We install and service rigid-box lines at our customers' works, and we build our own machines. We need a camera-guided positioning cell, enclosed in a cabinet, that sets bare board boxes exactly on glued cover sheets.

1. We need 60 cells a year. Aim for €40,000 each in parts and labour.
2. Place 30 boxes a minute within 0.2 mm of their true position on the sheet.
3. Sheets measure 80 x 70 to 450 x 350 mm and lie with wet glue upward. Boxes are open on top, 50 to 200 mm wide and 20 to 100 mm high, and weigh up to 0.25 kg. The handling must also carry 2 kg, at lower speed.
4. The gluer hands sheets over 520 mm above the floor. Boxes arrive at 680 mm, at right angles to the sheets. The next machine takes the finished pair at 580 mm, straight on.
5. Operators must see the sheets, and be able to take bad ones off, over at least 700 mm before the cabinet.
6. Everything, with doors shut, fits in 2.2 x 2.4 m of floor and under 2.0 m. The cell goes in by crane and weighs at most 750 kg.
7. Supply is single-phase 230 V, 3 kW, and air at 6 bar.
8. People work beside it all shift. Openings follow ISO 13857, and stopping distances follow ISO 13855. Operators look in and clear jams from the front and both sides, with nothing moving.
9. It runs 4,000 hours a year at 10 to 35 °C, in paper dust and with drips of water-based glue.
10. Our fitters must be able to change the surface that carries the sheets without taking the cell apart.

**Design reasoning**

**What two seconds must hold**

Thirty boxes a minute leave 2.0 s each. The wet face allows a sheet to be held only from below. An open box can be held by its floor, from inside. Sheets run straight through at 582 mm. Boxes come in from the rear at 680 mm. From pick to placing point is 205 mm by 365 mm, or 419 mm direct.

| Choice | Taken | Rejected, and why |
|---|---|---|
| Sheet transport | Suction belt, 600 mm steps | Shuttle table: travels the 600 mm twice per sheet |
| Handling | Four-axis SCARA arm, two 250 mm links | Gantry: over 365 mm of open guides in paper dust |
| Arm mounting | Pedestal from the floor | Hung from the roof: its posts alone give about five times as much as the pedestal |
| Arm supply | Own castings on bought drives and reducers | Complete bought arm: expected to take more of the €40,000, which costing must confirm |

**Time and torque**

The shoulder swings 54° and the elbow 46° between the two points. In 0.3 s the shoulder just reaches its 360°/s. The four vertical moves total about 555 mm, or 0.76 s at 1 m/s and 20 m/s². Two swings take 0.6 s, and gripping and releasing about 0.3 s. That makes 1.7 s, with little left for settling. Arm masses are estimates.

| Axis | Needed | Available, rated / peak |
|---|---|---|
| Shoulder | 1.37 kg m² x 42 rad/s² = 58 N m | 45 / 98 N m |
| Elbow | About 30 N m with both joints accelerating | 22 / 56 N m |
| Lift | 14 kg, rotating parts included, x 20 m/s² + weight = 300 N | 150 / 450 N |
| Tool turn | 0.006 kg m², geared parts included, x 147 rad/s² = 0.9 N m | 3.4 / 10 N m |
| Sheet belt | (16 kg x 12 m/s² + 30 N) x 0.04 m = 9 N m | 21 / 60 N m |

Averaged as heat over 2.0 s, the shoulder takes 58 N m x √(0.6 / 2.0) = 32 N m, the elbow 16 N m and the lift 127 N, all under their ratings.

Shoulder and elbow use 50:1 strain wave reducers with crossed roller bearings and lip seals. The lift is a 20 mm lead ball screw with spline grooves, so one hollow quill both lifts and turns. It can run down by itself, so its motor has a brake. So has the turn's, for about 0.2 kg more on the arm: without it, only friction would keep the quill from screwing itself down through the held nut. With 2 kg on it the quill weighs about 4 kg and turns with 40 N x 0.02 m / 2π = 0.13 N m. At the turn's motor, rated 0.32 N m, that is 0.01 N m. The turn is geared (52/16) x (60/16) = 12.2:1 by toothed belts.

Four cups at 0.6 bar hold 4 x 254 mm² x 0.06 N/mm² = 61 N. That is three times the weight of 2 kg, but too little for full-speed swings with it.

**Where 0.2 mm can go missing**

The pedestal is 140 x 140 x 8 mm tube, 610 mm high. The arm's swing reaction, about 13 kg x 0.29 m x 42 rad/s² = 160 N, bends it about 0.01 mm at its top if its foot is held rigidly. The cross beams under the foot add to that; by how much is to be tested. Four 50 x 50 x 3 mm roof posts, 853 mm long and rigidly held, would sway 0.05 mm.

The quill is softer. With 20 mm outside and 14 mm bore, some 314 mm of it is free at placing height, and the cups lie 146 mm lower. It yields about 0.025 mm per newton sideways. The arm must therefore settle before it lets go.

Two 5-megapixel cameras look down from under the roof. A 350 mm field over about 2,400 pixels gives 0.15 mm a pixel, so corners must be found to a fraction of a pixel.

From 10 to 35 °C the aluminium arm outgrows the steel frame by 397 mm x 25 K x 0.000011/K = 0.11 mm. How the cameras correct that is to be worked out.

**A belt that grips wet sheets from below**

The air-permeable belt is 410 mm wide and slides on a 2 mm stainless bed with 270 slots. A 62 mm deep plenum below leads to a blower. Ten ribs keep the bed flat under suction. The nose slopes down at 26° to meet the gluer. The 80 mm drum is crowned by 0.6 mm to centre the belt. Jack screws move the nose roller 15 mm in or 16 mm out.

**Letting boxes through but not hands**

- **Sheets in:** a fixed polycarbonate guard leaves a 15 mm slot over the belt.
- **Boxes in:** a tunnel puts the mouth 855 mm from the back of a 150 mm long box.
- **Boxes out:** a light curtain is muted only for a leaving box.
- **Doors:** six glazed leaves with guard locks, on the front and both sides.

**Sixty a year: no press tools**

At this volume, laser cutting, folding and sawing need no dedicated dies, which serves the price aim. The arm's three castings are an exception and earn their patterns; the door frames' profile needs an extrusion die of its own. Milled from solid, the outer link alone would start as 8.6 kg of aluminium, most of it turned to chips.

| Pieces | Material | Process and what it asks |
|---|---|---|
| Frame, pedestal | S235 | Sawn tube and laser-cut plate, welded; lower posts and bearers have 6 mm walls for their threads |
| Skins, plinth, hood, console | DC01, mostly 1.5 and 2 mm | Laser cut, folded; flanges hide most of the screws |
| Arm base and links | A356 | Sand cast; 1.5° draft, 2 mm stock on milled faces |
| Conveyor rails, arm deck | Aluminium 6061 | Laser cut, drilled, tapped; the deck's fitted bore is milled |
| Rollers, pulleys | Aluminium 6061 | Turned |
| Drum | S235 | Turned from tube |
| Bed, plenum, nip guards | Stainless 304, for wet glue | Laser cut, folded or rolled |
| Axles, stop collars | C45 | Turned |
| Door frames / panes | Aluminium 6063 / polycarbonate | Mitred and welded / routed |
| Arm cover | PA12 | Sintered |

Servos, reducers, ball screw, bearings, belts, cameras and safety devices are bought.

**Leads, air and hoses**

Elbow, lift and tool leads share a 28.5 mm conduit that arches from the outer link to the base and turns in swivel glands. The leads are torsion-grade for the long duty. The vacuum tube takes the same way, then runs down the quill. All plug in at the base's tail. Switchgear has its own fan-cooled housing behind the front panel.

**Building and servicing it**

1. Weld and paint the frame, then fit electrics, blower and air units.
2. Slide in the finished sheet conveyor; bolt down the arm base, then the links.
3. Fit cameras, lamps, infeed guard, plinth, corners and rear skin; slide in the box feed.
4. Close the remaining skins, set the conveyor's stand, lower the hood with its doors, connect the cables and fit the roof.

The sheet belt is laced, so it is changed in place. The feed belt is endless and needs a side rail off.

**Check against the brief**

| Need | Verdict |
|---|---|
| €40,000 | Not costed; served by the own arm and by cut-and-folded parts |
| 30 a minute | To be tested; 1.7 s worked out before settling |
| 0.2 mm | To be tested; the quill, the pedestal's foot, heat and camera resolution are the limits |
| Sheet sizes | Fit the belt; finding the corners of the smallest is to be tested |
| Box sizes | Feed guides met, 40 to 235 mm. Missed with the one tool supplied: its 80 x 130 mm plate needs boxes of about 100 x 150 mm or more; smaller ones need their own plate. That is to be worked out: a box 50 mm wide leaves 46 mm inside for cups, air channels and the hub's four screws |
| 2 kg | Met for holding, at reduced acceleration. Met for 0.25 kg at full speed: the swing's peak takes 0.25 kg x 44 m/s² = 11 N sideways, and at a friction of 0.5 the cups' 61 N hold about 30 N |
| 520 / 680 / 580 mm | Met for 680 and 580 mm, the latter by the plate after the drum. The nose stands at 519 mm as set, but at 512 to 526 mm over the belt's take-up, so the gluer must allow for that. To ask the buyer: can its outlet follow? If not, another roller must take up the belt |
| 700 mm open run | Met: at least 808 mm from nose roller to cabinet, or 708 mm if the moved curtain takes its 0.10 m |
| Floor and height | Met as drawn: 1.96 x 2.14 m, 1.80 m high. To be checked again with the changes: the curtain 180 mm further out turns 1.96 m into 2.14 m, which leaves 0.06 m for what is still to be worked out there. If that asks for more, the open run must be shortened, by 0.10 m at most. The feed can grow 0.25 m, enough for boxes 400 mm long; the buyer must name the longest |
| 750 kg, crane | Met by estimate, about 600 kg; four seats for M16 lifting eyes, of which DIN 580 lets two carry 1,000 kg at 45° |
| 230 V, 3 kW | Met by ratings: drives 1.65, blower 0.40, feed 0.06, 24 V supply 0.24 = 2.35 kW, before losses. The belt's drive gives only 9 N m x 30 rad/s = 0.27 of its 0.75 kW, so over 1 kW is left for them |
| Air at 6 bar | Met for the pusher: 2 x 28 mm² x 0.6 N/mm² = 34 N, less its spring. Whether the ejector reaches 0.6 bar on porous board is to be tested |
| ISO 13857 | Met at the feed mouth for boxes up to 150 mm long: 850 mm of distance covers openings up to 120 mm, so the tunnel's roof lies 118 mm above the belt; 10 mm more would be too high. Missed for longer boxes, which shorten the distance: tunnel and feed must grow by what the longest box has over 150 mm. Met at the sheets' slot: 15 mm asks for 120 mm, and even a turning box of 400 x 200 mm stays 220 mm inside |
| ISO 13855 | Missed on these figures; the real stopping time is to be tested. A 200 mm square box at the pick is 276 mm from the curtain, and comes within about 220 mm as it turns with all joints moving in step, so at 2 m/s the arm must stop in less than 0.11 s; the stop circuit allows 0.2 s, or 400 mm. Curtain, muting eyes and belt end must move out, in a fixed tunnel that starts at the cabinet, by at least 180 mm plus what longer boxes and the curtain's own response ask, which is to be worked out |
| Access for jams | Met for the locked doors on three sides, and for nothing moving but the feed belt, which is to be tested: brakes on lift and turn together hold the quill, which could sink with the lift's alone. The stop circuit also switches off the valve of the air pusher (5 mm, 20 N). Its pad springs back within 0.2 s, for which 25 mm/s is enough. The feed belt's motor has no brake and loses its power only after those 0.2 s, so the doors stay locked for 3 s more; whether the belt stands still by then is to be tested |
| Dust, glue, 4,000 h, 10 to 35 °C | To be tested; shoulder and elbow are sealed, but the quill's screw is open and needs wipers or bellows, which the model lacks. The life of reducers, screw and leads at 30 x 60 x 4,000 = 7.2 million cycles a year, and the switchgear's heat at 35 °C, are to be worked out |
| Changing the carrying surface | Met: slackened by its jack screws, the belt opens at its lace, and the old one draws in the new |

Also open: the arm's hard stops allow poses in which the tool would hit the frame. Only the controller's work zone prevents that. The shoulder's stops can be moved in by up to 100°, in steps of 20°; their setting, and whether the elbow's must move too, is to be worked out before release.

**Hands too near a moving arm**

The model that follows doesn't yet have the light curtain further out, the longer feed tunnel, the plate for small boxes or the quill's wipers or bellows. No cell may be released before the curtain is moved, the tunnel suits the buyer's longest box, the setting of the arm's stops is worked out and the gluer's hand-over height is settled with the buyer.

design.py (build123d, millimetres) builds the pieces and their assembly, and ends with product, the parts list, where each made piece names the folder of its shop programs. Its other words: bodies: what moves as one, the first standing still; joins: how the copies of a body hold; joints: a tree, each at 0 in the pose drawn; holds_by: the pair that keeps a setting, or hand, or load; loose: taken away before the rest moves; stops: copies that meet at the end of a range; couples: gears, screws, belts and cables; cables: drawn only; order: each copy with the way it comes from, and how far; show: about six seconds of the product at work; yearly: how many are made in a year; spec: the ratings, loads, sizes and flows of such a product; drives: what moves each axis; tools: tool points with their payload; tolerances: datums, sizes and fits that matter, by piece. Part 1 of 6:

FILE: design.py
"""Camera-guided positioning cell for rigid paper boxes: cabinet, suction belt, box feed and a four-axis SCARA arm."""

from contextlib import contextmanager
from itertools import pairwise, product as pairs
from math import acos, asin, atan2, cos, degrees, hypot, radians, sin, sqrt, tan

from build123d import *


# ---------------------------------------------------------------- cabinet
HEIGHT = 1800
HALF_X, HALF_Y, CHAMFER = 515, 715, 130  # plan of plinth, band and hood
STEP = 30  # the lower cabinet stands out so far
BEVEL = 18  # at the plinth's foot and at the eave
PLINTH_FOOT, PLINTH_KNEE, FLOOR, SEAM = 5, 32, 120, 362
SHOULDER, WAIST, BAND_TOP, EAVE = 862, 897, 941, 1780
SKIN, TRIM, HATCH = 1.5, 2, 3  # sheet for skins; for plinth, band, sills and lintels; for the service covers
CORNER_R, WING, SHUT_LINE = 18, 10, 0.5  # a corner cover's bends, its reach round them, and the gap to the next skin
MITRE = tan(radians(22.5))
END, SIDE, CORNER = HALF_X - CHAMFER, HALF_Y - CHAMFER, CHAMFER / sqrt(2)  # half widths of the three kinds of face
LOW_FLANGE, LOW_ROW = 32, 21  # flanges at the floor plate and their screws, from the face
FLANGE, ROW = 46, 36  # flanges at waist and roof and their screws
SKIN_SCREWS = {END: (-270, 0, 270), SIDE: (-480, -160, 160, 480), CORNER: (-30, 30)}  # along each face
HOOD_SCREWS = {END: (-180, 180), SIDE: (-320, 320), CORNER: (0,)}
OPENING_Y, OPENING_Z = (-586, 155), (396, 731)  # belt opening
OPENING_R, REVEAL = 12, 35
INFEED_WALL, INFEED_HALF, INFEED_Z = 8, 430, (368, 867)  # the smoked guard behind the opening
INFEED_WAY = (226, 496, 597)  # round the conveyor: half width, sill and head
INFEED_SCREWS, INFEED_UP, SPACERS = (60, 360), 20, (40, 120)  # from the belt's middle, and above the bearer's; spacers on top beam and bearer
PANEL_SEAM_Y = 241  # upright seam in the belt face
HATCH_HALF, HATCH_Z, HATCH_LAP = 578, (150, 329), 30  # service cover under the opening
HATCH_SCREWS = list(pairs((-500, 0, 500), (HATCH_Z[0] + 15, HATCH_Z[1] - 15)))  # flush and painted over
EXIT_HALF, EXIT_Z = 208, (570, 725)  # the boxes' way out at the far side
DEAD_PLATE, DEAD_SCREWS, DEAD_SCREW_Z = (40, 40), (-150, 0, 150), 552  # its reach toward the drum, and its flange
FEED_SLOT_X, FEED_SLOT_Z = (10, 300), (625, 798)  # the boxes' way in at the rear; over the belt it may be 120 high
FAN, SMALL_FAN = (150, 124, 136, 45), (92, 68, 78, 25)  # filter fans: frame, cut-out, screws, depth
FAR_FAN, REAR_FAN = (420, 480), (-150, 250)  # along the face and high
ISOLATOR_AT, MAINS_AT, AIR_AT, REAR_STOP_AT = (220, 780), (220, 200), (140, 200), (120, 780)  # on the rear face
FEED_SOCKET_AT = (-250, 560)
SKIN_EARTH, RIB_EARTH, FRAME_EARTH = (280, 200), (250, 220), (-150, 440)  # earth studs in rear skin, ribbed panel and floor plate
FRONT_EARTH, APRON_EARTH = (200, 140), (563, 240)  # and under the ribbed panel and the service covers
RIB_HALF, RIB_Z, RIB_DEPTH = 392, (103, 507), 30  # ribbed panel
RIB_SLOT, RIB_FIRST, RIB_PITCH, RIB_COUNT, RIB_SUNK = (652, 48), 180, 78.5, 4, 24
RIB_SCREW = (14, 205)  # from the skin, and high
HOOK_Z, HOOK_LONG, HOOK_LIP = (420, 440), 16, 8  # the panel hangs in two slots of the skin
SWITCH_WINDOW = (556, 330, 330)  # behind the ribbed panel: wide, high, middle
CONSOLE_HALF, CONSOLE_DEPTH, CONSOLE_NOSE = 305, 190, (255, 200)
CONSOLE_Z, CONSOLE_SLOPES, CONSOLE_SEAM = (651, 856), (18, 5), (689, 735)  # under and top at the root; seam at root and front
CONSOLE_FRONT_Z = (713, 839)
CONSOLE_SCREWS_X, CONSOLE_SCREWS_Z, CONSOLE_STAY = 270, (690, 785), 4  # two stays carry it to the posts
CONSOLE_SCREWS = list(pairs((-CONSOLE_SCREWS_X, CONSOLE_SCREWS_X), CONSOLE_SCREWS_Z))
CONSOLE_CABLE, CONSOLE_WAY = (0, 760), 40
SCREEN, SCREEN_CUT, SCREEN_AT = (212, 146), (176, 122), 100  # touch panel
SCREEN_SCREWS = list(pairs((-98, 98), (-55, 55)))
STOP_AT, RESET_AT = (-60, 790), (-125, 790)  # on the console's far cheek
LAMP_AT, LAMP_WIDE = -53, 9  # status lamp on the near corner

# ---------------------------------------------------------------- doors
DOOR_HALF = {END: 370, SIDE: 543}
DOOR_Z = {END: (982, 1749), SIDE: (1015, 1717)}
DOOR_FRAME, DOOR_BOX, DOOR_DEPTH, DOOR_LIP, DOOR_BACK = 29, 21, 24, 2.5, 3.5
DOOR_PROUD, DOOR_GAP, JAMB_GAP, DOOR_PLAY = 3, 3, 5, 1
PIVOT, BUSH_BORE, DOWEL_BORE = (12, 13), 8, 5.97  # from the leaf's edge, and behind the face
HINGE_PLATE, HINGE_PIN, HINGE_R = 2, 100, (12, 7, 6)  # thick; to its dowel; hub, tail and finger
DOOR_SWING, DOOR_STOP = 90, (34, 18)  # the stop screw, from the pivot
ACTUATOR, ACTUATOR_AT, ACTUATOR_SCREWS = (40, 14, 5), (34, 10), (-13, 13)  # the lock's coded plate, from the leaf's edge and top
FACET_Z, FACET_RISE = (982, 1755), 5  # the belt faces rise in a facet round their doors
PANE, PANE_PLAY = 5, 1.5
TAPE = (6, 1)  # glazing tape between lip and pane: wide, thick
HANDLE_D, HANDLE_LONG, HANDLE_END, HANDLE_PITCH, HANDLE_POST = 12, 250, 54, 126, 19
HANDLE_SEAT = 1.6  # the posts are sunk so deep in the bar
HANDLE_AT = (75, 1400)  # from the doors' middle, and high
GRIP_Y, GRIP_UP = -457, 9  # the handle on the belt face's shoulder
LATCH, LATCH_SCREWS, LATCH_ROW = (116, 30, 20), (-32, 32), 37

# ---------------------------------------------------------------- frame
TUBE, TUBE_WALL, TAPPED_WALL, LIGHT_TUBE, LIGHT_WALL = 80, 4, 6, 50, 3
POST_X, POST_Y = 340, 630
FLOOR_PLATE, WAIST_PLATE, FOOT_PLATE = 6, 8, 16
FOOT_Y, FOOT_HIGH, STEM_WAY = 560, 150, 18  # the feet are set from above the floor plate
FOOT_PLAN, LIFTING_SUNK, LIFTING_WAY = (50, 70), 3, 38  # a lifting eye's seat lies so far under the roof, whose hole passes the collar of DIN 580 M16
TOP_BEAM_X = POST_X + TUBE  # the top beams lie outside the posts, clear of the tool
BASE_TOP, FRAME_TOP, BEARER_TOP, ROOF = FLOOR - FLOOR_PLATE, WAIST - SKIN - WAIST_PLATE, 405, HEIGHT - SKIN
ARM_X, ARM_Y, ARM_Z = -90, 200, 750  # the arm's axis and mounting face
COLUMN, COLUMN_WALL, TABLE = 140, 8, 20
AIR_SET_Z, VALVE_Z, EJECTOR_Z, AIR_SCREWS = 480, 580, 640, (-25, 25)

# ---------------------------------------------------------------- sheet conveyor
BELT_Y, BELT_TOP, BELT_WIDE, BELT = -195, 582, 410, 2
RAIL, RAIL_GAP, RAIL_Z = 12, 416, (512, BELT_TOP + 1)
RAIL_OUT = RAIL_GAP / 2 + RAIL
DRUM_D, DRUM_WALL, DRUM_X = 80, 4, 485
DRUM_CROWN = (0.6, 100)  # the drum's ends taper by so much in diameter over this length, which centres the belt
DRUM = (DRUM_X, BELT_TOP - BELT - DRUM_D / 2)
KNEE_X, KNEE_R, SLOPE, SLOPE_LONG = -1215, 120, 26, 120  # the nose falls from the knee
KNEE = (KNEE_X, BELT_TOP - BELT - KNEE_R)
ROLLER_D, ROLLER_BORE, RETURN_D, RETURN_BORE, RETURN_LONG, AXLE_D = 40, 25, 32, 20, 350, 15
TAKE_UP, JACK_SEAT, JACK_LONG = (-15, 16), 29.5, 50  # the nose roller's travel along the slope, and the seat and length of its jack screws
RETURNS, AXLE_CAP = ((-1200, 492), (-710, 492)), (26, 3)
NIP_GAP, NIP_LIP, NIP_EAR = 4, 14, 15  # a nip guard's gap to roller and belt, its lip under the belt, and its ears
NOSE_NIP, NOSE_NIP_X, NOSE_NIP_TILT = (26.5, 19), -1328, 10  # the nose roller's nip guard: high, and its ears; it stands square to the belt's return run
BALL_BEARING, RETURN_BEARING, SMALL_BEARING = (12, 32, 10, 18.4), (12, 24, 6, 15.8), (8, 16, 5, 10.6)  # 6201, 6901 and 688: bore, outside, width, inner ring
SEAT_FIT, JOURNAL_FIT = 0.008, 0.005  # bearing seats are so much under size (M7), journals over (k5)
BED, TIE, CROSS_PLATE = 2, 16, (12, 55)
CROSS_X, CROSS_SCREWS_Z, FLAT_TIE_X, SLOPE_TIES = (-652, 392), (531, 564), -960, (12, 62)
SPARE_SCREWS = ((-583, 550), (-558, 550))  # seat for a second sensor
PLENUM_ALONG, PLENUM_END, PLENUM_DEEP = 74, 430, 62  # from so far down the nose to the drum
SPIGOT, SPIGOT_D, SPIGOT_BORE, SPIGOT_LONG, SPIGOT_FLANGE, SPIGOT_SCREWS = (160, 548), 40, 36, 35, (62, 5), (-25, 25)
SUCTION_SLOT, SUCTION_PITCH, SUCTION_GRID, SLOPE_SLOTS = (36, 5), (55, 45), (29, 9), 37
BED_RIB, BED_RIBS = 40, (-7, 3)  # deep; one under the placing point, and the others before and behind it, at every third row of slots
CLIP, CLIP_X, CLIP_PITCH = (70, 19, 4), (-1087, -747, -407), 44
GUARD_WIDE, GUARD_FROM, GUARD_OUT = 32, -1195, 8
STAND_X, PROFILE, PROFILE_CORE, LEG_Z, STRUT_Z, GUSSET = -1228, 40, 8.5, (47, 497), (224, 435), 55
LEG_Y, LEG_TIES_Z = RAIL_OUT - PROFILE / 2, (135, 330)
SIDE_PLATE = 8
STAND_PLATE_X, STAND_PLATE_Z = (-1248, -1184), (462, 574)
STAND_RAIL_SCREWS, STAND_LEG_SCREWS_Z = list(pairs((-1235, -1195), (532, 560))), (471, 488)
HANGER_WIDE, HANGER_Z, HANGER_SCREWS_Z = 48, (468, 575), (530, 562)
ANCHOR_X, ANCHOR_SCREWS_Z, CAM_PIVOT, CAM_TOE_Z, STAY = -897, (526, 556), (-790, 567), 548, 5
BRACKET, BRACKET_WIDE, BRACKET_FOOT = 6, 60, 55
BRACKET_SCREWS, BRACKET_ROW, BRACKET_Z = (-17, 17), 38, 540
GEARHEAD_FLANGE, GEARHEAD_PCD, GEARHEAD_PILOT, GEARHEAD_LONG = 90, 100, 80, 95
EYE_X, EYE_Z, EYE_SLOT, EYE_SCREWS = -440, 665, 80, (-10, 10)  # sheet sensor, over the belt's middle
MUTE_X, MUTE_Z, MUTE_SCREW_Z = (445, 480), 600, 576  # two sensors tell a leaving box from a hand

# ---------------------------------------------------------------- box feed
FEED_X, FEED_TOP, FEED_WIDE, FEED_GAP, FEED_RAIL = 155, 680, 250, 256, 10
FEED_Y, FEED_Z = (95, 1150), FEED_TOP - BELT - ROLLER_D / 2  # its two rollers
FEED_OUT, FEED_RAIL_Z = FEED_GAP / 2 + FEED_RAIL, (628, FEED_TOP + 1)
FEED_BEARERS_Y, FEED_BRACKET_Z, FEED_TIES_Y = (310, 530), 640, (180, 400, 600)
FEED_TAKE_UP, FEED_CROWN = (-16, 6), (0.5, 60)
TUNNEL_MOUTH, TUNNEL_TIES_Y = 1100, (800, 1040)
FENCE_Y, FENCE_SCREW_Y, FENCE_TOP, FENCE_EYE_Z = 95, 77, 726, FEED_TOP + 12  # eye and pusher are low enough for a lid of 15
FENCE_TONGUE, FENCE_RELIEF = (30, FEED_TOP + 2), (3, 9)  # wide, and its lower edge; the cuts beside it, wide and high
GUIDE, GUIDE_HIGH, GUIDE_Y, GUIDE_SCREWS_Y, GUIDE_FINGER = 3, 44, (100, 600), (300, 520), 30
FLARE, FLARE_LONG, GUIDE_PLAY, BOX_WIDTHS = 12, 100, 2, (40, 235)  # the guides open so far at their mouth, and are set to boxes so wide
PUSHER_Y, PUSHER_Z, PUSHER_PAD, PUSHER_SCREWS, PUSHER_STROKE, PUSHER_BACK = 150, FEED_TOP + 13, (50, 14, 2.5), (-34, 34), 5, 0.5
GEARMOTOR_FLANGE, GEARMOTOR_PCD, GEARMOTOR_PILOT, GEARMOTOR_CASE = 90, 104, 36, 45
BOX, BOARD = (100, 150, 60), 2  # the box that the tool is made for

# ---------------------------------------------------------------- arm
LINK = 250
SHOULDER_POSE, ELBOW_POSE, SHOULDER_RANGE, ELBOW_RANGE = -45, 90, 130, 145
STROKE, LIFT_POSE = 250, 180  # from the sheet to above a box of 120 on the feed; the quill stands so far above its lowest place
DRAFT, STOCK = 1.5, 2  # of the castings
BASE_HIGH, BASE_R, BASE_TAIL, BASE_WALL, BASE_BACK, BASE_DECK, BASE_FOOT = 165, 64, 144, 7, 11, 14, 14
BASE_PLAN, BASE_BOLTS, BASE_DOWELS = (270, 180, -45), list(pairs((-75, 75), (-75, 75))), ((0, -78), (0, 78))
DOWEL_SLOT = (8, 6)  # for the second of two dowels: long, and deep in the base
BASE_BORE, GLAND_X, MOTOR_FLANGE, MOTOR_SPIGOT = 84, -104, 14, 4
GLAND, CONDUIT_D = 32, 28.5
PORT_X, PORT_Z, PORT_D, PORT_SEAT, PORT_PCD, SOCKET_PCD, SOCKET_DEEP = -139, 85, 76, 100, 87, 41, 16  # the base's connector panel
BUFFER, BUFFER_R, BUFFER_STEPS, STOP_FLANGE = (20, 28), 66, range(0, 101, 20), 150  # hard stops of J1 and J2; those of J1 can be moved in by these angles
SIZE_25 = dict(flange=107, pcd=96, body=86, pilot=67, out=64, out_pcd=42, dowel=54, screw=8, high=46, bolts=10)  # strain wave reducers
SIZE_20 = dict(flange=93, pcd=82, body=72, pilot=56, out=52, out_pcd=32, dowel=43, screw=6, high=41, bolts=8)
REDUCER_FLANGE, REGISTER, FIT = 12, 2, 0.04
CLOCK_BORE, CLOCK_DEEP, CLOCK_ANGLE = 4.98, 6, 22.5  # for the 5 mm pins that clock links and tool
CORD, RING_SEAT, HUB_RING = 1.5, (4, 1.2), 16  # O-rings: their cord; their seat, wider than their bore and deep; the bore of the tool's
SERVO_40 = dict(flange=40, pilot=30, pcd=46, screw=4, shaft=8, reach=25)
SERVO_60 = dict(flange=60, pilot=50, pcd=70, screw=5, shaft=14, reach=30)
SERVO_80 = dict(flange=80, pilot=70, pcd=90, screw=6, shaft=19, reach=35)
SERVO_FLANGE, SERVO_LONG = 7, dict(shoulder=105, elbow=85, lift=120, twist=110, belt=125)
INNER_R, INNER_HIGH, INNER_WALL, INNER_WEB, INNER_POCKET = (55, 50), 46, 7, 16, 38
CAP_D, CAP, CAP_PCD = 95, 2, 86
OUTER_R, OUTER_HIGH, OUTER_WALL, OUTER_FLOOR, OUTER_SEAT = 60, 72, 7, 13, 11
DECK, DECK_BOSS, DECK_SCREWS, DECK_DOWELS = 8, 13, list(pairs((30, 112, 215), (-50, 50))), ((185, -50), (185, 50))
IDLER_X, TWIST_X, LIFT_X, MOTOR_PLATE, TWIST_SEAT = 151, 76, 160, 6, 54
TWIST_SCREWS, LIFT_SCREWS = ((0, -42), (0, 42)), list(pairs((-20, 20), (-39, 39)))
PULLEY_WIDE, TIMING_BELT, LEVELS = 12, (9, 1.6), (20, 34, 56)  # HTD 5M: second and first stage of J4, and J3
TEETH = dict(lift=32, motor=16, wheel=52, pinion=16, spline=60)
QUILL_D, QUILL_BORE, QUILL_LONG, QUILL_FLAT, LEAD = 20, 14, 480, 0.5, 20
NUT_D, NUT_FLANGE, NUT_PCD, NUT_CORE, NUT_CORE_PCD, NUT_TAIL, NUT_PILOT = 56, (72, 6), 64, 40, 31, 14, 1.5
COLLAR, COLLAR_SLIT, COLLAR_SCREW = (36, 12), 1.5, (14, 4)  # its clamp screw lies so far from the axis, with its seat so far from the slit's middle
COVER_WALL, COVER_SCREWS_X, COVER_GLAND_X, COVER_TUBE_X = 3, (15, 195), 10, 110
COVER_PLAY, COVER_LEAD_IN, COVER_HOLE = (1.5, 0.3), 1, 5  # the sintered cover clears the deck so far at its ends and at its sides
COVER = ((100, -60, 310, 60), (130, -60, 307, 59), (160, -58, 288, 57), (190, -55, 258, 54), (214, -49, 232, 49), (228, -36, 210, 37))  # height, rear, front, half width
HUB_D, HUB_LONG, HUB_SOCKET, HUB_PCD, HUB_SCREWS_Z = 40, 115, 25, 31.5, (98, 108)  # pilot, screws and dowel to ISO 9409-1-31.5-4-M5
TOOL, TOOL_LID, TOOL_PLATE, CUP = (80, 130), 8, 12, (20, 12)
TOOL_SEAL, SEAL_GAP = 1, 0.85  # the gasket as cut, and as squeezed
CUPS, TOOL_SCREWS = list(pairs((-22, 22), (-44, 44))), ((-34, 0), (34, 0), (0, -50), (0, 50))

# ---------------------------------------------------------------- vision and electrics
PLACE_X = -50  # where the sheet stops
CAMERA_X, CAMERA_DROP, CAMERA_SCREWS = (PLACE_X - 170, PLACE_X + 170), 130, (-10, 10)
LAMPS_Y = (-430, 40)
CURTAIN_Y, CURTAIN_Z, CURTAIN_SCREWS, CURTAIN = 257, 676, (-60, 60), (160, 30, 25)  # the light curtain across the way out, from the belt's middle
PANEL_Y, PANEL_HALF, PANEL_TOP, PANEL_FEET, PANEL_FLANGE = -500, 285, 563, (-240, 0, 240), 25
HOUSING_SCREWS, HOUSING_FAN, HOUSING_VENTS = list(pairs((15,), (170, 510))), (-45, 250), (-45, 470)  # on its sides: from the plate's face, and high
DIN_Z, DIN_SCREWS = 425, (-262, 262)
DRIVES_X, DRIVE_Z, DRIVE_PITCH = (-245, -190, -135, -80, -25), 250, 160
FILTER_X, PCB_AT, PCB, PCB_PITCH = 45, (185, 270), (110, 80), (100, 70)
BOARD_PLUGS = {"supply": (36, -28), "PLC": (-20, -28), "valve": (-36, 28), "status": (-12, 28), "front lamp": (12, 28), "rear lamp": (36, 28)}
PANEL_WAY, PANEL_WAYS_Z = (520, 26), (148, 535)  # cable slots
COMPUTER_AT, COMPUTER_PITCH, BLOWER_AT, BLOWER_PITCH = (-170, -200), (230, 100), (150, -200), (150, 110)

PITCH = {3: 0.5, 4: 0.7, 5: 0.8, 6: 1, 8: 1.25, 10: 1.5, 12: 1, 16: 2, 22: 1, 32: 1.5}
CLINCH = {4: 5.4, 5: 6.4, 8: 10.5}  # holes for clinch nuts
CLEAR = {3: 3.4, 4: 4.5, 5: 5.5, 6: 6.6, 8: 9, 10: 11}
X, Y, Z = Vector(1, 0, 0), Vector(0, 1, 0), Vector(0, 0, 1)
RISING, FALLING = (Align.CENTER, Align.CENTER, Align.MIN), (Align.CENTER, Align.CENTER, Align.MAX)


# ================================================================ features
def level(z):
    """The plane of a face that looks up."""
    return Plane.XY.offset(z)


def under(z):
    """The plane of a face that looks down; its y runs against the piece's."""
    return Plane((0, 0, z), X, -Z)


def front(y):
    """The plane of a face that looks toward -y, drawn in x and z."""
    return Plane.XZ.offset(-y)


def right(x):
    """The plane of a face that looks toward +x, drawn in y and z."""
    return Plane.YZ.offset(x)


def back(y):
    """The plane of a face that looks toward +y; its x runs against the piece's."""
    return Plane((0, y, 0), -X, Y)


def left(x):
    """The plane of a face that looks toward -x; its x runs against the piece's y."""
    return Plane((x, 0, 0), -Y, -X)


def mirrored(points):
    return [(-u, v) for u, v in points]


def ring(pcd, count, start=0):
    """Points on a bolt circle."""
    return [(pcd / 2 * cos(a), pcd / 2 * sin(a)) for a in (radians(start + 360 * k / count) for k in range(count))]


def drill(plane, points, d, depth):
    """Holes into the face that lies in plane."""
    with Locations(*(plane.location * Pos(*p) for p in points)):
        Cylinder(d / 2, depth, align=FALLING, mode=Mode.SUBTRACT)


def tap(plane, points, d, depth):
    """Blind tapped holes, drilled three pitches deeper than their thread."""
    drill(plane, points, d, depth)
    drill(plane, points, round(d - PITCH[d] + 1e-3, 1), depth + 3 * PITCH[d])


def ream(plane, points, d, depth):
    """Blind dowel holes, drilled a little deeper than they are reamed."""
    drill(plane, points, d, depth)
    drill(plane, points, round(d - 0.2, 1), depth + 1)


def window(plane, across, high, r, depth):
    """A cut-out from across[0] to across[1] and high[0] to high[1], with round corners."""
    with BuildSketch(plane) as cut:
        with Locations((sum(across) / 2, sum(high) / 2)):
            RectangleRounded(abs(across[1] - across[0]), high[1] - high[0], r)
    extrude(cut.sketch, -depth, mode=Mode.SUBTRACT)


def block(xs, ys, zs, mode=Mode.ADD):
    """A box between the given faces."""
    with Locations((sum(xs) / 2, sum(ys) / 2, sum(zs) / 2)):
        Box(*(abs(b - a) for a, b in (xs, ys, zs)), mode=mode)


def disc(d, z0, z1, mode=Mode.ADD):
    """A round on the z axis."""
    with Locations((0, 0, (z0 + z1) / 2)):
        Cylinder(d / 2, abs(z1 - z0), mode=mode)


def turned(*steps, edge=0.5):
    """Revolves an outline of (diameter, z) corners about z; corners marked (diameter, z, True) get a lead-in chamfer."""
    with BuildSketch(Plane.XZ) as half:
        Polygon(*[(s[0] / 2, s[1]) for s in steps], align=None)
        marked = [Vector(s[0] / 2, s[1]) for s in steps if len(s) > 2]
        if marked:
            chamfer([v for v in half.vertices() if any((Vector(v) - m).length < 1e-6 for m in marked)], edge)
    revolve(half.sketch, Axis.Z)


def straights(points, t, radii=None):
    """The flats of a bent sheet, each as start, end, heading and thickness. One face follows points; the metal lies to its right."""
    corners = [Vector(p) for p in points]
    ways = [(b - a).normalized() for a, b in pairwise(corners)]
    turns = [atan2(u.cross(v).Z, u.dot(v)) for u, v in pairwise(ways)]
    backs = [0, *((r + t * (a < 0)) * tan(abs(a) / 2) for a, r in zip(turns, radii or [t] * len(turns))), 0]
    return [(a + w * p, b - w * q, w, Vector(w.Y, -w.X) * t) for (a, b), w, (p, q) in zip(pairwise(corners), ways, pairwise(backs))]


def elbow(before, after):
    """The section of the bend between two flats."""
    (_, a, way, s), (b, _, _, t) = before, after
    return Face(Wire([Edge.make_tangent_arc(a, way, b), Edge.make_line(b, b + t), Edge.make_tangent_arc(a + s, way, b + t), Edge.make_line(a + s, a)]))


def bent(points, t, radii=None):
    """The section of a bent sheet, as a sketch."""
    runs = straights(points, t, radii)
    flats = [Face(Wire.make_polygon([a, b, b + s, a + s])) for a, b, _, s in runs if (b - a).length > 1e-6]
    with BuildSketch() as section:
        add([f if f.normal_at().Z > 0 else -f for f in (*flats, *(elbow(u, v) for u, v in pairwise(runs)))])
    return section.sketch


def wrapped(wheels, more=0):
    """What a band encloses that runs anticlockwise round (x, y, radius) wheels; one with a negative radius bears on it from outside."""
    spans = []
    for (ax, ay, ra), (bx, by, rb) in pairwise([*wheels, wheels[0]]):
        heading = atan2(by - ay, bx - ax) + asin((ra - rb) / hypot(bx - ax, by - ay))
        out = Vector(sin(heading), -cos(heading))
        spans.append((Vector(ax, ay) + out * (ra + more), Vector(bx, by) + out * (rb + more)))
    return Face(Wire([e for (a, b), (c, _) in pairwise([*spans, spans[0]]) for e in (Edge.make_line(a, b), Edge.make_tangent_arc(b, b - a, c))]))


def band(wheels, thick, wide, plane):
    """An endless belt round wheels, to both sides of plane."""
    with BuildPart() as belt:
        with BuildSketch(plane):
            add(wrapped(wheels, thick))
            add(wrapped(wheels), mode=Mode.SUBTRACT)
        extrude(amount=wide / 2, both=True)
    return belt.part


def octagon(inset):
    """The cabinet's plan, so far inside the hood's faces."""
    with BuildSketch() as plan:
        Rectangle(2 * (HALF_X - inset), 2 * (HALF_Y - inset))
        chamfer(plan.vertices(), CHAMFER - inset * (2 - sqrt(2)))
    return plan.sketch


# Each face of the cabinet has a frame of its own: x along it, y into the cabinet, z up from the floor.
FRONT, FAR = Location((0, -HALF_Y, 0)), Location((HALF_X, 0, 0), (0, 0, 90))
REAR, NEAR = Location((0, HALF_Y, 0), (0, 0, 180)), Location((-HALF_X, 0, 0), (0, 0, -90))
CORNERS = [Location((sx * (HALF_X - CHAMFER / 2), sy * (HALF_Y - CHAMFER / 2), 0), (0, 0, a)) for sx, sy, a in ((-1, -1, -45), (1, -1, 45), (1, 1, 135), (-1, 1, 225))]
FACES = [(FRONT, END), (FAR, SIDE), (REAR, END), (NEAR, SIDE), *((c, CORNER) for c in CORNERS)]


def stations(screws, row, faces=FACES):
    """Where a row of screws stands all round the cabinet."""
    return [tuple((face * Pos(u, row)).position)[:2] for face, half in faces for u in screws[half]]


def course(profile, half, t, gap=SHUT_LINE):
    """One face's length of a folded profile (y, z), mitred to its neighbours; on a corner it wraps round both bends."""
    runs = straights(profile, t)
    low, high = next((a, b) for a, b, way, _ in runs if abs(way.X) < 1e-6)
    edge = half - low.X * MITRE
    upright = edge - WING - (1 if half == CORNER else gap)
    halves = []
    for a, b, way, thick in runs:
        mitred = [half - max(p.X, p.X + thick.X) * MITRE - SHUT_LINE for p in (a, b)]
        halves.append(mitred if 0.4 < abs(way.X) < 0.9 else [min(h, upright) for h in mitred])
    with BuildPart() as piece:
        for (a, b, _, thick), (p, q) in zip(runs, halves):
            wall = Face(Wire.make_polygon([(-p, a.X, a.Y), (p, a.X, a.Y), (q, b.X, b.Y), (-q, b.X, b.Y)]))
            extrude(wall, t, dir=(0, thick.X, thick.Y))
        for (before, after), (p, q) in zip(pairwise(runs), pairwise(halves)):
            extrude(Plane.YZ * elbow(before, after), min(p[1], q[0]), both=True)
        if half == CORNER:
            wing = WING / sqrt(2)
            with BuildSketch(level(low.Y)):
                add(bent([(edge + wing, low.X + wing), (edge, low.X), (-edge, low.X), (-edge - wing, low.X + wing)], t, [CORNER_R] * 2))
            extrude(amount=high.Y - low.Y)
    return piece.part


# ================================================================ frame: welded tube
def tube(size, wall, length):
    """Square tube along x about its middle, with a vent hole underneath."""
    with BuildPart() as piece:
        with BuildSketch(Plane.YZ):
            RectangleRounded(size, size, 2 * wall)
            RectangleRounded(size - 2 * wall, size - 2 * wall, wall, mode=Mode.SUBTRACT)
        extrude(amount=length / 2, both=True)
        drill(under(-size / 2), [(0, 0)], 4.5, wall)
    return piece.part


def make_base_beam():
    with BuildPart() as beam:
        add(tube(TUBE, TUBE_WALL, 2 * POST_Y + TUBE))
        drill(under(-TUBE / 2), [(-FOOT_Y, 0), (FOOT_Y, 0)], STEM_WAY, TUBE)  # for the feet's stems
    return beam.part


def make_cross_beam():
    return tube(TUBE, TUBE_WALL, 2 * POST_X - TUBE)


POST_Z = (FLOOR + FRAME_TOP) / 2


def make_post():
    """Its x runs down; it is tapped inside for a console stay."""
    with BuildPart() as post:
        add(tube(TUBE, TAPPED_WALL, FRAME_TOP - FLOOR))
        drill(under(-TUBE / 2), [(POST_Z - z, 0) for z in CONSOLE_SCREWS_Z], 6, TAPPED_WALL)
    return post.part


INFEED_Y = [BELT_Y + s * v for s in (-1, 1) for v in INFEED_SCREWS]


def make_top_beam():
    with BuildPart() as beam:
        add(tube(TUBE, TUBE_WALL, 2 * POST_Y))
        drill(back(TUBE / 2), [(-y, 0) for y in INFEED_Y], 6, TUBE_WALL)
    return beam.part


def make_belt_bearer():
    with BuildPart() as bearer:
        add(tube(TUBE, TAPPED_WALL, 2 * POST_Y - TUBE))
        drill(level(TUBE / 2), [(BELT_Y + s * (RAIL_OUT + BRACKET_ROW), v) for s in (-1, 1) for v in BRACKET_SCREWS], 6, TAPPED_WALL)
        drill(back(TUBE / 2), [(-y, INFEED_UP) for y in INFEED_Y], 6, TAPPED_WALL)
    return bearer.part


def make_feed_bearer():
    with BuildPart() as bearer:
        add(tube(TUBE, TAPPED_WALL, 2 * POST_X - TUBE))
        drill(level(TUBE / 2), [(FEED_X + s * (FEED_OUT + BRACKET - BRACKET_ROW), v) for s in (-1, 1) for v in BRACKET_SCREWS], 6, TAPPED_WALL)
    return bearer.part


def make_upper_post():
    return tube(LIGHT_TUBE, LIGHT_WALL, ROOF - LIGHT_TUBE - WAIST + SKIN)


def make_roof_beam():
    with BuildPart() as beam:
        add(tube(LIGHT_TUBE, LIGHT_WALL, 2 * POST_Y + LIGHT_TUBE))
        for points, d, way_in in (([(BELT_Y, 0)], 10, 18), ([(y, 0) for y in LAMPS_Y], 6, 12.5)):
            drill(front(-LIGHT_TUBE / 2), points, CLEAR[d], LIGHT_TUBE)
            drill(front(-LIGHT_TUBE / 2), points, way_in, LIGHT_WALL)
    return beam.part


def make_roof_tie():
    return tube(LIGHT_TUBE, LIGHT_WALL, 2 * POST_X - LIGHT_TUBE)


def make_foot_plate():
    """Takes a foot under the base, or in a corner of the roof's frame a lifting eye to DIN 580 M16."""
    with BuildPart() as plate:
        Box(*FOOT_PLAN, FOOT_PLATE, align=RISING)
        drill(level(FOOT_PLATE), [(0, 0)], 16, FOOT_PLATE)
    return plate.part


def corners_of(middle, pitch):
    """The four screws of a unit."""
    return [(middle[0] + u * pitch[0] / 2, middle[1] + v * pitch[1] / 2) for u, v in pairs((-1, 1), (-1, 1))]


FEET = list(pairs((-POST_X, POST_X), (-FOOT_Y, FOOT_Y)))
LIFTING_EYES = corners_of((0, 0), (2 * POST_X - LIGHT_TUBE - FOOT_PLAN[0], 2 * POST_Y - LIGHT_TUBE - FOOT_PLAN[1]))


def make_floor_plate():
    with BuildPart() as plate:
        extrude(octagon(4), FLOOR_PLATE)
        top = level(FLOOR_PLATE)
        drill(top, stations(SKIN_SCREWS, LOW_ROW), CLEAR[5], FLOOR_PLATE)
        drill(top, [(x, PANEL_Y + 20) for x in PANEL_FEET] + corners_of(BLOWER_AT, BLOWER_PITCH), 6, FLOOR_PLATE)
        drill(top, [*corners_of(COMPUTER_AT, COMPUTER_PITCH), FRAME_EARTH], 5, FLOOR_PLATE)
        drill(top, FEET, STEM_WAY, FLOOR_PLATE)
    return plate.part


def make_waist_plate():
    with BuildPart() as plate:
        extrude(octagon(6), WAIST_PLATE)
        x, y = TOP_BEAM_X - TUBE / 2 + 10, POST_Y - TUBE / 2 + 10
        window(level(WAIST_PLATE), (-x, x), (-y, y), 20, WAIST_PLATE)
        drill(level(WAIST_PLATE), stations(SKIN_SCREWS, ROW), 5, WAIST_PLATE)
    return plate.part


def make_column():
    """The arm's pedestal, upright on z = 0; the air units hang on its flank."""
    with BuildPart() as column:
        with BuildSketch():
            RectangleRounded(COLUMN, COLUMN, 2 * COLUMN_WALL)
            RectangleRounded(COLUMN - 2 * COLUMN_WALL, COLUMN - 2 * COLUMN_WALL, COLUMN_WALL, mode=Mode.SUBTRACT)
        extrude(amount=ARM_Z - TABLE - FLOOR)
        drill(right(COLUMN_WALL - COLUMN / 2), [(v, z - FLOOR) for v in AIR_SCREWS for z in (AIR_SET_Z, VALVE_Z, EJECTOR_Z)], 5, COLUMN_WALL)
    return column.part


def make_arm_table():
    """Its top is z = 0; four M8 on a 150 square and two 6 mm dowels take the arm's base."""
    with BuildPart() as table:
        with BuildSketch():
            with Locations((BASE_PLAN[2], 0)):
                RectangleRounded(BASE_PLAN[0] + 20, BASE_PLAN[1] + 20, 15)
            Circle(50, mode=Mode.SUBTRACT)
        extrude(amount=-TABLE)
        drill(level(0), BASE_BOLTS, 8, TABLE)
        drill(level(0), BASE_DOWELS, 6, TABLE)
    return table.part


# ================================================================ plinth, lower cabinet and waist band
PLINTH = [(BEVEL, PLINTH_FOOT), (0, PLINTH_KNEE), (0, BASE_TOP), (LOW_FLANGE, BASE_TOP)]
BAND = [(FLANGE, WAIST), (0, WAIST), (0, BAND_TOP), (FLANGE, BAND_TOP)]
SKIN_FOOT, SKIN_HEAD = [(LOW_FLANGE, FLOOR), (-STEP, FLOOR)], [(-STEP, SHOULDER), (0, WAIST), (FLANGE, WAIST)]
SEAM_FLANGE = [(-STEP, SEAM), (20 - STEP, SEAM)]
SLANT = Vector(0, STEP, WAIST - SHOULDER).normalized()
GRIP = Plane(Vector(-GRIP_Y, -STEP, SHOULDER) + SLANT * GRIP_UP, X, X.cross(SLANT))
HANDLE_SCREWS = [(-HANDLE_PITCH / 2, 0), (HANDLE_PITCH / 2, 0)]


def plinth(half):
    with BuildPart() as piece:
        add(course(PLINTH, half, TRIM))
        drill(level(BASE_TOP), [(u, LOW_ROW) for u in SKIN_SCREWS[half]], CLINCH[5], TRIM)
    return piece.part


def make_plinth_end():
    return plinth(END)


def make_plinth_side():
    return plinth(SIDE)


def make_plinth_corner():
    return plinth(CORNER)


def waist_band(half):
    with BuildPart() as piece:
        add(course(BAND, half, TRIM))
        drill(level(WAIST + TRIM), [(u, ROW) for u in SKIN_SCREWS[half]], CLEAR[5], TRIM)
        drill(level(BAND_TOP), [(u, ROW) for u in SKIN_SCREWS[half]], 12.5, TRIM)  # the driver's way to the screws below
        drill(level(BAND_TOP), [(u, ROW) for u in HOOD_SCREWS[half]], CLINCH[5], TRIM)
    return piece.part


def make_band_end():
    return waist_band(END)


def make_band_side():
    return waist_band(SIDE)


def make_band_corner():
    return waist_band(CORNER)


def lower_skin(half, foot=True, head=True):
    """A skin of the lower cabinet, from the floor plate or the seam up to the seam or the waist."""
    with BuildPart() as piece:
        add(course((SKIN_FOOT if foot else SEAM_FLANGE[::-1]) + (SKIN_HEAD if head else SEAM_FLANGE), half, SKIN))
        if foot:
            drill(level(FLOOR + SKIN), [(u, LOW_ROW) for u in SKIN_SCREWS[half]], CLEAR[5], SKIN)
        if head:
            drill(level(WAIST), [(u, ROW) for u in SKIN_SCREWS[half]], CLEAR[5], SKIN)
    return piece.part


def fan_cut(plane, middle, fan=FAN):
    (u, z), (_, cut, pitch, _) = middle, fan
    window(plane, (u - cut / 2, u + cut / 2), (z - cut / 2, z + cut / 2), 4, SKIN)
    drill(plane, corners_of(middle, (pitch, pitch)), CLEAR[4], SKIN)


def make_corner_skirt():
    return lower_skin(CORNER, head=False)


def make_corner_skin():
    return lower_skin(CORNER, foot=False)


RIB_BACK = (RIB_SLOT[0] + 30, (RIB_COUNT - 1) * RIB_PITCH + RIB_SLOT[1] + 30)
HOOK_X = RIB_BACK[0] / 2 + 2 * SKIN


def make_front_skin():
    wide, high, middle = SWITCH_WINDOW
    with BuildPart() as skin:
        add(lower_skin(END))
        window(front(-STEP), (-wide / 2, wide / 2), (middle - high / 2, middle + high / 2), 10, SKIN)
        drill(front(-STEP), CONSOLE_SCREWS, CLEAR[5], SKIN)
        drill(front(-STEP), [CONSOLE_CABLE], CONSOLE_WAY, SKIN)
        drill(front(-STEP), [FRONT_EARTH], 5, SKIN)
        for s in (-1, 1):
            window(front(-STEP), (s * (HOOK_X - SKIN - 1.5), s * (HOOK_X + 1.5)), (HOOK_Z[0], HOOK_Z[1] + HOOK_LIP + 4), 1, SKIN)
    return skin.part


def make_rear_skin():
    with BuildPart() as skin:
        add(lower_skin(END))
        window(front(-STEP), [-x for x in FEED_SLOT_X], FEED_SLOT_Z, OPENING_R, SKIN)
        fan_cut(front(-STEP), REAR_FAN)
        drill(front(-STEP), [MAINS_AT, ISOLATOR_AT, AIR_AT, REAR_STOP_AT, FEED_SOCKET_AT], 22.5, SKIN)
        drill(front(-STEP), [SKIN_EARTH], 5, SKIN)
    return skin.part


CURTAIN_STUDS = [(BELT_Y + s * CURTAIN_Y, CURTAIN_Z + v) for s in (-1, 1) for v in CURTAIN_SCREWS]
DEAD_HOLES = [(BELT_Y + u, DEAD_SCREW_Z) for u in DEAD_SCREWS]


def make_far_skin():
    with BuildPart() as skin:
        add(lower_skin(SIDE, foot=False))
        block((PANEL_SEAM_Y - SHUT_LINE, 2 * SIDE), (-2 * STEP, 2 * FLANGE), (0, HEIGHT), Mode.SUBTRACT)
        window(front(-STEP), (BELT_Y - EXIT_HALF, BELT_Y + EXIT_HALF), EXIT_Z, OPENING_R, SKIN)
        drill(front(-STEP), CURTAIN_STUDS, 5, SKIN)
        drill(front(-STEP), DEAD_HOLES, CLINCH[5], SKIN)
    return skin.part


def make_dead_plate():  # hands the box on from the drum to the next machine
    (reach, flange), top, y = DEAD_PLATE, BELT_TOP - BELT, -STEP - TRIM
    with BuildPart() as plate:
        with BuildSketch(right(BELT_Y)):
            add(bent([(y, top - flange), (y, top), (reach - STEP, top)], TRIM))
        extrude(amount=BELT_WIDE / 2, both=True)
        drill(front(y), DEAD_HOLES, CLEAR[5], TRIM)
    return plate.part


def make_fan_skin():
    with BuildPart() as skin:
        add(lower_skin(SIDE, foot=False))
        block((-2 * SIDE, PANEL_SEAM_Y + SHUT_LINE), (-2 * STEP, 2 * FLANGE), (0, HEIGHT), Mode.SUBTRACT)
        fan_cut(front(-STEP), FAR_FAN)
    return skin.part


def make_apron():
    with BuildPart() as skin:
        add(lower_skin(SIDE, head=False))
        window(front(-STEP), (HATCH_LAP - HATCH_HALF, HATCH_HALF - HATCH_LAP), (HATCH_Z[0] + HATCH_LAP, HATCH_Z[1] - HATCH_LAP), 10, SKIN)
        drill(front(-STEP), HATCH_SCREWS, CLINCH[4], SKIN)
        drill(front(-STEP), [APRON_EARTH], 5, SKIN)
    return skin.part


def make_service_cover():
    with BuildPart() as cover:
        with BuildSketch(front(-STEP)):
            with Locations((0, sum(HATCH_Z) / 2)):
                RectangleRounded(2 * HATCH_HALF, HATCH_Z[1] - HATCH_Z[0], 4)
        extrude(amount=HATCH)
        with Locations(*(front(-STEP - HATCH).location * Pos(*p) for p in HATCH_SCREWS)):
            CounterSinkHole(CLEAR[4] / 2, 4.5, HATCH, 90)
    return cover.part


def make_belt_skin():
    with BuildPart() as skin:
        add(lower_skin(SIDE, foot=False))
        block((-2 * SIDE, SHUT_LINE - PANEL_SEAM_Y), (-2 * STEP, 2 * FLANGE), (0, HEIGHT), Mode.SUBTRACT)
        window(front(-STEP), (-OPENING_Y[1], 2 * SIDE), OPENING_Z, OPENING_R, SKIN)  # the corner cover closes it
        drill(GRIP, HANDLE_SCREWS, CLEAR[4], SKIN)
    return skin.part


def make_side_skin():
    with BuildPart() as skin:
        add(lower_skin(SIDE, foot=False))
        block((-PANEL_SEAM_Y - SHUT_LINE, 2 * SIDE), (-2 * STEP, 2 * FLANGE), (0, HEIGHT), Mode.SUBTRACT)
    return skin.part


def make_reveal():
    """Lines the belt opening's sill, rear jamb and head."""
    (near, rear), (sill, head) = OPENING_Y, OPENING_Z
    with BuildPart() as reveal:
        with BuildSketch(front(SKIN - STEP)):
            add(bent([(-near - 4, head), (-rear, head), (-rear, sill), (-near - 4, sill)], SKIN, [OPENING_R] * 2))
        extrude(amount=-REVEAL)
    return reveal.part


INFEED_HOLE, INFEED_HOLES = 7.5, list(pairs(INFEED_SCREWS, (FRAME_TOP - TUBE / 2, BEARER_TOP - TUBE / 2 + INFEED_UP)))


def make_infeed_guard():
    """One half, from the belt's middle along x; it leaves the sheet a slot of 15, which no hand passes."""
    half, sill, head = INFEED_WAY
    with BuildPart() as guard:
        with BuildSketch(Plane.XZ):
            with Locations(((INFEED_HALF + SHUT_LINE) / 2, sum(INFEED_Z) / 2)):
                RectangleRounded(INFEED_HALF - SHUT_LINE, INFEED_Z[1] - INFEED_Z[0], 5)
            with Locations((0, (sill + head) / 2)):
                RectangleRounded(2 * half, head - sill, 6, mode=Mode.SUBTRACT)
        extrude(amount=INFEED_WALL / 2, both=True)
        drill(front(-INFEED_WALL / 2), INFEED_HOLES, INFEED_HOLE, INFEED_WALL)  # wide, as the sheet swells
    return guard.part


# ---------------------------------------------------------------- ribbed panel and console; y = 0 is the front skin
RIBS = [(0, RIB_FIRST + k * RIB_PITCH) for k in range(RIB_COUNT)]
RIB_MIDDLE = (RIBS[0][1] + RIBS[-1][1]) / 2


def make_ribbed_panel():
    (low, high), bend = RIB_Z, 2 * SKIN + 0.5
    with BuildPart() as panel:
        with BuildSketch(level(low + bend)):
            add(bent([(RIB_HALF, 0), (RIB_HALF, -RIB_DEPTH), (-RIB_HALF, -RIB_DEPTH), (-RIB_HALF, 0)], SKIN))
        extrude(amount=high - low - 2 * bend)
        with BuildSketch(Plane.YZ):
            add(bent([(0, low), (-RIB_DEPTH, low), (-RIB_DEPTH, high), (0, high)], SKIN))
        extrude(amount=RIB_HALF - bend, both=True)
        with BuildSketch(front(-RIB_DEPTH)):
            with Locations(*RIBS):
                SlotOverall(*RIB_SLOT)
        extrude(amount=-SKIN, mode=Mode.SUBTRACT)
        drill(right(RIB_HALF), [(-RIB_SCREW[0], RIB_SCREW[1])], CLEAR[5], 2 * RIB_HALF)
    return panel.part


def make_rib_wall():
    """The wall of one recess, rolled from strip."""
    with BuildPart() as wall:
        with BuildSketch(Plane.XZ):
            SlotOverall(*(v + 2 * SKIN for v in RIB_SLOT))
            SlotOverall(*RIB_SLOT, mode=Mode.SUBTRACT)
            with Locations((0, -RIB_SLOT[1] / 2)):
                Rectangle(0.3, 4 * SKIN, mode=Mode.SUBTRACT)  # seam
        extrude(amount=SKIN - RIB_SUNK)
    return wall.part


def make_rib_back():
    """Its two ears are bent back, and hook into the skin."""
    (low, high), throat = (z - RIB_MIDDLE for z in HOOK_Z), RIB_DEPTH - RIB_SUNK + SKIN + 1
    with BuildPart() as wall:
        with BuildSketch(Plane.XZ):
            RectangleRounded(*RIB_BACK, 10)
        extrude(amount=-SKIN)
        with BuildSketch(level(low)):
            add(bent([(HOOK_X, HOOK_LONG), (HOOK_X, 0), (-HOOK_X, 0), (-HOOK_X, HOOK_LONG)], SKIN))
        extrude(amount=high - low)
        with BuildSketch(right(-HOOK_X), right(HOOK_X - SKIN)):
            Polygon((throat, low), (throat + 2, low - HOOK_LIP), (HOOK_LONG, low - HOOK_LIP), (HOOK_LONG, low), align=None)
        extrude(amount=SKIN)
        drill(front(0), [(RIB_EARTH[0], RIB_EARTH[1] - RIB_MIDDLE)], 5, SKIN)  # for the earth stud
    return wall.part


def make_cleat():  # the ribbed panel is screwed to a pair
    with BuildPart() as cleat:
        with BuildSketch():
            add(bent([(-30, 0), (0, 0), (0, -24)], TRIM))
        extrude(amount=40, both=True)
        drill(right(0), [(-RIB_SCREW[0], 0)], CLINCH[5], TRIM)
    return cleat.part


TRAY = Plane((0, 0, CONSOLE_Z[0]), -X, (0, sin(radians(CONSOLE_SLOPES[0])), cos(radians(CONSOLE_SLOPES[0]))))
DESK = Plane((0, 0, CONSOLE_Z[1]), X, (0, sin(radians(CONSOLE_SLOPES[1])), -cos(radians(CONSOLE_SLOPES[1]))))


def on_cheek(plane, y, z):
    """A point of the console's cheek, as the tray or the desk has it."""
    return tuple(plane.to_local_coords(Vector(0, y, z)))[1:]


def console_half(plane, slope):
    """A sloping plate with both cheeks bent toward the seam; y runs out from the cabinet."""
    bend, stretch = 2 * SKIN, 1 / cos(radians(slope))
    root, end = 1, CONSOLE_DEPTH * stretch
    nose_x, nose_y = CONSOLE_NOSE[0], (CONSOLE_NOSE[1] - 0.1) * stretch
    with BuildPart() as half:
        with BuildSketch(front(root)):
            add(bent([(CONSOLE_HALF, bend), (CONSOLE_HALF, 0), (-CONSOLE_HALF, 0), (-CONSOLE_HALF, bend)], SKIN))
        extrude(amount=root - end)
        with BuildSketch():
            Polygon((bend + 2 - CONSOLE_HALF, end), (CONSOLE_HALF - bend - 2, end), (nose_x, nose_y), (-nose_x, nose_y), align=None)
        extrude(amount=SKIN)
        with BuildSketch(right(-CONSOLE_HALF), right(CONSOLE_HALF - SKIN)):
            Polygon((root, bend), (end, bend), on_cheek(plane, -CONSOLE_DEPTH, CONSOLE_SEAM[1]), on_cheek(plane, 0, CONSOLE_SEAM[0]), align=None)
        extrude(amount=SKIN)
    return half.part


def make_console_tray():
    return console_half(TRAY, CONSOLE_SLOPES[0])


def make_console_desk():
    wide, deep = SCREEN_CUT
    with BuildPart() as desk:
        add(console_half(DESK, CONSOLE_SLOPES[1]))
        window(level(SKIN), (-wide / 2, wide / 2), (SCREEN_AT - deep / 2, SCREEN_AT + deep / 2), 3, SKIN)
        drill(level(SKIN), [(u, SCREEN_AT + v) for u, v in SCREEN_SCREWS], CLINCH[4], SKIN)
        drill(right(CONSOLE_HALF), [on_cheek(DESK, *p) for p in (STOP_AT, RESET_AT)], 22.5, SKIN)
    return desk.part


def console_face(low, high):
    x, y = CONSOLE_NOSE
    with BuildPart() as face:
        with BuildSketch(level(low)):
            add(bent([(-CONSOLE_HALF, -CONSOLE_DEPTH), (-x, -y), (x, -y), (CONSOLE_HALF, -CONSOLE_DEPTH)], SKIN))
        extrude(amount=high - low)
    return face.part


def make_console_front():
    return console_face(CONSOLE_SEAM[1] + SHUT_LINE, CONSOLE_FRONT_Z[1])


def make_console_lip():
    return console_face(CONSOLE_FRONT_Z[0], CONSOLE_SEAM[1] - SHUT_LINE)


def make_console_back():
    low, high = CONSOLE_Z[0] + 10, CONSOLE_Z[1] - 6
    with BuildPart() as back:
        block((SKIN - CONSOLE_HALF, CONSOLE_HALF - SKIN), (-3, 0), (low, high))
        window(front(-3), (30 - CONSOLE_SCREWS_X, CONSOLE_SCREWS_X - 30), (low + 45, high - 35), 10, 3)
        drill(front(-3), CONSOLE_SCREWS, CLINCH[5], 3)
    return back.part


POST_INSIDE, STAY_REACH = POST_X - TUBE / 2, HALF_Y + STEP - SKIN - POST_Y


def make_console_stay():  # behind the front skin, with x = 0 on a post's inner face
    half, inset = (CONSOLE_SCREWS_Z[1] - CONSOLE_SCREWS_Z[0]) / 2, CONSOLE_SCREWS_X - POST_INSIDE
    with BuildPart() as stay:
        with BuildSketch():
            add(bent([(0, STAY_REACH + 18), (0, 0), (inset - 18, 0)], CONSOLE_STAY))
        extrude(amount=half + 15, both=True)
        for face, along, d in ((front(0), inset, 5), (right(0), STAY_REACH, 6)):
            with BuildSketch(face), Locations((along, -half), (along, half)):
                SlotCenterToCenter(4, CLEAR[d])
            extrude(amount=-CONSOLE_STAY, mode=Mode.SUBTRACT)
    return stay.part


# ================================================================ hood
HOOD_FOOT, HOOD_HEAD = [(FLANGE, BAND_TOP), (0, BAND_TOP)], [(0, EAVE), (BEVEL, ROOF), (FLANGE, ROOF)]
SILL_Z = {half: z[0] - DOOR_GAP for half, z in DOOR_Z.items()}
LINTEL_Z = {half: z[1] + DOOR_GAP + DOOR_PLAY for half, z in DOOR_Z.items()}
PIVOTS = {half: [(s * (u - PIVOT[0]), PIVOT[1]) for s in (-1, 1)] for half, u in DOOR_HALF.items()}
STOP_SCREWS = {half: [(s * (u - PIVOT[0] - DOOR_STOP[0]), PIVOT[1] + DOOR_STOP[1]) for s in (-1, 1)] for half, u in DOOR_HALF.items()}

def hood_screws(half):
    drill(level(BAND_TOP + TRIM), [(u, ROW) for u in HOOD_SCREWS[half]], CLEAR[5], TRIM)


def roof_nuts(half):
    drill(level(ROOF), [(u, ROW) for u in HOOD_SCREWS[half]], CLINCH[5], TRIM)


def sill(half, face):
    with BuildPart() as piece:
        add(course([*HOOD_FOOT, *face, (DOOR_DEPTH, SILL_Z[half])], half, TRIM, 0))
        with BuildSketch(level(SILL_Z[half])), Locations(*[(u, v - 7) for u, v in STOP_SCREWS[half]]):
            RectangleRounded(44, 30, 5)  # ears for the stop screws
        extrude(amount=-TRIM)
        hood_screws(half)
        drill(level(SILL_Z[half]), PIVOTS[half], CLINCH[8], TRIM)
        drill(level(SILL_Z[half]), STOP_SCREWS[half], CLINCH[5], TRIM)
    return piece.part


def lintel(half, face):
    with BuildPart() as piece:
        add(course([(FLANGE, LINTEL_Z[half]), *face, *HOOD_HEAD], half, TRIM, 0))
        roof_nuts(half)
        flange = level(LINTEL_Z[half] + TRIM)
        drill(flange, PIVOTS[half], CLINCH[8], TRIM)
        drill(flange, STOP_SCREWS[half], CLINCH[5], TRIM)
        drill(flange, [(u, LATCH_ROW) for u in LATCH_SCREWS], CLINCH[4], TRIM)
    return piece.part


def make_front_sill():
    return sill(END, [(0, SILL_Z[END])])


def make_side_sill():
    return sill(SIDE, [(0, FACET_Z[0]), (-FACET_RISE, SILL_Z[SIDE])])


def make_front_lintel():
    return lintel(END, [(0, LINTEL_Z[END])])


def make_side_lintel():
    return lintel(SIDE, [(-FACET_RISE, LINTEL_Z[SIDE]), (0, FACET_Z[1])])


JAMB = SIDE - WING - DOOR_HALF[SIDE] - JAMB_GAP


def make_jamb():
    with BuildPart() as jamb:
        block((-JAMB / 2, JAMB / 2), (0, SKIN), (SILL_Z[SIDE], LINTEL_Z[SIDE]))
    return jamb.part


def make_hood_corner():
    with BuildPart() as corner:
        add(course(HOOD_FOOT + HOOD_HEAD, CORNER, SKIN))
        hood_screws(CORNER)
    return corner.part


def make_lamp_corner():
    with BuildPart() as corner:
        add(make_hood_corner())
        drill(front(0), [(LAMP_AT, BAND_TOP + 40)], 6.6, SKIN)  # for the status lamp's lead
    return corner.part


def make_hood_back():
    with BuildPart() as back:
        add(course(HOOD_FOOT + HOOD_HEAD, END, SKIN, 0))
        hood_screws(END)
        roof_nuts(END)
    return back.part


ROOF_HOLES = stations(HOOD_SCREWS, ROW, FACES[:4])


def make_roof():
    with BuildPart() as roof:
        extrude(octagon(BEVEL + 3), SKIN)
        drill(level(SKIN), ROOF_HOLES, CLEAR[5], SKIN)
        drill(level(SKIN), LIFTING_EYES, LIFTING_WAY, SKIN)
    return roof.part


# ================================================================ doors
LEAF = {half: (u - DOOR_GAP / 2, DOOR_Z[half][1] - DOOR_Z[half][0]) for half, u in DOOR_HALF.items()}


def door_profile():
    """A box with a thick outer wall for the pivots, and a lip that the pane is bonded to."""
    with BuildSketch() as profile:
        Rectangle(DOOR_DEPTH, DOOR_BOX, align=Align.MIN)
        Rectangle(DOOR_LIP, DOOR_FRAME, align=Align.MIN)
        with Locations((DOOR_LIP, 4)):
            Rectangle(DOOR_DEPTH - DOOR_LIP - DOOR_BACK, DOOR_BOX - 4 - DOOR_LIP, align=Align.MIN, mode=Mode.SUBTRACT)
    return profile.sketch


def door_bar(length, rail):
    """Along x, mitred, with its outer edge on z = 0 and its face on y = 0; rails are reamed for bush and dowel and tapped for the lock's plate at both ends."""
    with BuildPart() as bar:
        extrude(Plane.YZ * door_profile(), length / 2, both=True)
        with BuildSketch(Plane.XZ):
            Trapezoid(length, 2 * DOOR_FRAME, 45, align=(Align.CENTER, Align.MIN))
        extrude(amount=-DOOR_DEPTH, mode=Mode.INTERSECT)
        if rail:
            for along, d in ((0, BUSH_BORE), (HINGE_PIN, DOWEL_BORE)):
                drill(level(4), [(s * (length / 2 - PIVOT[0] - along), PIVOT[1] + DOOR_PROUD) for s in (-1, 1)], d, 4)
            drill(back(DOOR_DEPTH), [(s * (length / 2 - ACTUATOR_AT[0] + u), ACTUATOR_AT[1]) for s in (-1, 1) for u in ACTUATOR_SCREWS], 3, DOOR_BACK)
    return bar.part


def make_front_door_rail():
    return door_bar(LEAF[END][0], True)


def make_front_door_stile():
    return door_bar(LEAF[END][1], False)


def make_side_door_rail():
    return door_bar(LEAF[SIDE][0], True)


def make_side_door_stile():
    return door_bar(LEAF[SIDE][1], False)
